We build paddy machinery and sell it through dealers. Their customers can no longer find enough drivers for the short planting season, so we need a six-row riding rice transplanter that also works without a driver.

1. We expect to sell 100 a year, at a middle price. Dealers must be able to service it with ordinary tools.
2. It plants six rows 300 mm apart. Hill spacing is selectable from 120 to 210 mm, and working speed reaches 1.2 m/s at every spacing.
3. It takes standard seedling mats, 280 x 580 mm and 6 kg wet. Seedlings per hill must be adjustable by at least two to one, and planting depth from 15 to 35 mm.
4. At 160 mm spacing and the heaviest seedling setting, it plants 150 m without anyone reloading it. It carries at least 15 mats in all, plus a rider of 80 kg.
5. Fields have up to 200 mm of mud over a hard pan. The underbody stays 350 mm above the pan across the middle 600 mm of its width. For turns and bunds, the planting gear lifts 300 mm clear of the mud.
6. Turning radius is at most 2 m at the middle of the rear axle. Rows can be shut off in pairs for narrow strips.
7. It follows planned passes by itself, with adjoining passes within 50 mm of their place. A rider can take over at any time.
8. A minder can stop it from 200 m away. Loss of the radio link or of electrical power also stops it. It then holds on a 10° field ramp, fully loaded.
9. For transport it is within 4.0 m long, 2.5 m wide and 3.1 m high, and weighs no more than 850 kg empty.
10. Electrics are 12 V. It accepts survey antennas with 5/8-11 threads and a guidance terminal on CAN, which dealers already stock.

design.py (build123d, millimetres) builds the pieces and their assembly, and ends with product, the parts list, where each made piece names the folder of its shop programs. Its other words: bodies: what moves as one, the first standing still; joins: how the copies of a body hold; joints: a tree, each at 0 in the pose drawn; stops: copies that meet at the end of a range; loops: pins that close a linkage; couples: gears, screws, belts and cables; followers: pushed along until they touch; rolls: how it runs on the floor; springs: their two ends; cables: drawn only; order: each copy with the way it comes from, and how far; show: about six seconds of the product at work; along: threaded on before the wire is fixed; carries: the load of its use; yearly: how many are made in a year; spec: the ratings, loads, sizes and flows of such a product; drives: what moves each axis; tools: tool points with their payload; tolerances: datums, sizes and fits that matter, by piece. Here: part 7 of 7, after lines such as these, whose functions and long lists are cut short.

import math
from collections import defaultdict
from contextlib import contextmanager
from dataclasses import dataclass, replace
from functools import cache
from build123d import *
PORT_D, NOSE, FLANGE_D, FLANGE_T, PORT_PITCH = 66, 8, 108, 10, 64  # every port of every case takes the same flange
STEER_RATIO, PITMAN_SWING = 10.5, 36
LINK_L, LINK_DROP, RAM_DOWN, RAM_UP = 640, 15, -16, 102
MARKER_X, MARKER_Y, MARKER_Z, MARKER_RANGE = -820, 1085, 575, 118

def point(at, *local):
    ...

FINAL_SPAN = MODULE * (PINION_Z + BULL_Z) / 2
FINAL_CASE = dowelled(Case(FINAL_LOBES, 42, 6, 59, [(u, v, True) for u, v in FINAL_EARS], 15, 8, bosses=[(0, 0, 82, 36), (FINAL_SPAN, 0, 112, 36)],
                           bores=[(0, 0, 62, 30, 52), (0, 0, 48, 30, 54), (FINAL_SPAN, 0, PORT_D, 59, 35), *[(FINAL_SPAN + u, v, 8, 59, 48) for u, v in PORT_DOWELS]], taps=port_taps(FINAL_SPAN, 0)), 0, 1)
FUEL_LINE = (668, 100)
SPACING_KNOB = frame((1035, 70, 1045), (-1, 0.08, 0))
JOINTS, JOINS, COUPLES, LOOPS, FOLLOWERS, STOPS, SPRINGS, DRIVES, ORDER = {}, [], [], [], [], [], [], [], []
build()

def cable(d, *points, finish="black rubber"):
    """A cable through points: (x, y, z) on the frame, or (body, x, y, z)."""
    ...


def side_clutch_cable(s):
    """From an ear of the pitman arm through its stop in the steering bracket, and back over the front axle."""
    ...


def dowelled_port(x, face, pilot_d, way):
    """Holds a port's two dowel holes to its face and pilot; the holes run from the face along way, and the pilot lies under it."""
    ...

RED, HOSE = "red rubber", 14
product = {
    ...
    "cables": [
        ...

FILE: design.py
        cable(7, *(tuple(point(SPACING_KNOB, 0, 0, z)) for z in (-24, -70)), (1190, 100, 960), (1180, 110, 860), (1080, 104, 838), (900, 110, 830), (800, 130, 775), (782, 105, 733), (782, 72, 730)),  # shifts the spacing gearbox
        cable(6, *side_clutch_cable(1), (500, 200, 640), (200, 190, 655), (110, 160, 650), (100, 116, 648)),  # near full lock the pitman arm pulls the inner rear wheel's clutch open
        cable(6, *side_clutch_cable(-1), (650, -170, 625), (450, 20, 622), (300, 200, 630), (90, 225, 632), (35, 170, 590), (32, 116, 580)),
        cable(8, (630, 100, 935), (655, 100, 930), (*FUEL_LINE, 900), (*FUEL_LINE, 860), (700, 70, 835), (860, -110, 835), (1180, -130, 845), (1300, -110, 1000), (1400, -60, 1060), (1423, -50, 1060)),  # fuel
        cable(30, (1620, -125, 1125), (1700, -150, 1095), (1745, -180, 950), (1750, -190, 800), (1730, -230, 725), (1650, -240, 655), (1605, -315, 660), (1600, -354, 660), finish="steel"),  # exhaust
        cable(22, (1530, 312, 610), (1520, 265, 615), (1440, 185, 660), (1270, 150, 705), (1205, 140, 723), (1165, 140, 725)),  # oil to the pump
        cable(HOSE, (1165, 120, 765), (1215, 120, 765), (1290, 90, 740), (1330, 45, 720)),  # pump to power steering
        cable(HOSE, (1330, -45, 720), (1270, -120, 715), (900, -135, 690), (600, -90, 660), (380, 80, 680), (240, 130, 800), (150, 125, 905), (135, 93, 920)),  # on to the lift valve
        cable(HOSE, (100, 93, 920), (95, 140, 905), (120, 150, 770), (330, -60, 668), (900, -190, 670), (1300, -200, 690), (1408, -262, 672), (1420, -307, 670)),  # return, through the filter
        cable(HOSE, (1420, -307, 600), (1428, -262, 600), (1495, -140, 625), (1530, 0, 640), (1570, 150, 645), (1600, 270, 645), (1600, 312, 645)),  # and on to the cooler
        cable(HOSE, (170, 73, 948), (190, 73, 985), (250, 40, 1000), (280, 0, 950), ("ram swing", 290, 0, 877)),  # valve to ram
    ],
    "tolerances": {"Axle flange": dowelled_port(0, 0, PORT_D - 0.04, 1), "Final case": dowelled_port(FINAL_SPAN, FINAL_CASE.top, PORT_D, -1)},
    "order": ORDER,
    "show": [
        {"move": {"speed": 30, "right marker": MARKER_RANGE, "engine": 180, "lift": 0, "levelling": 0, "planting": 0}, "seconds": 1},
        {"move": {"travel": 38.5, "planting": 720, "engine": 720, "lift": 0, "levelling": 0}, "seconds": 2.5, "steady": True},
        {"move": {"lift": RAM_UP, "right marker": 0, "levelling": 6, "planting": 720, "engine": 900}, "seconds": 1},
        {"move": {"steering": STEER_RATIO * PITMAN_SWING, "lift": RAM_UP, "levelling": -6, "planting": 720, "engine": 1080}, "seconds": 1},
        {"move": {"steering": 0, "speed": 0, "left marker": MARKER_RANGE, "lift": 0, "levelling": 0, "planting": 720, "engine": 1260}, "seconds": 1},
    ],
    "carries": [{"on": ["Seat-1"], "newtons": 900}, {"on": [f"Tray-{k}" for k in range(1, 7)], "newtons": 360}],
    "spec": {"grams": 750000, "volts": 12, "size": [3550, 2245, 2750]},
}
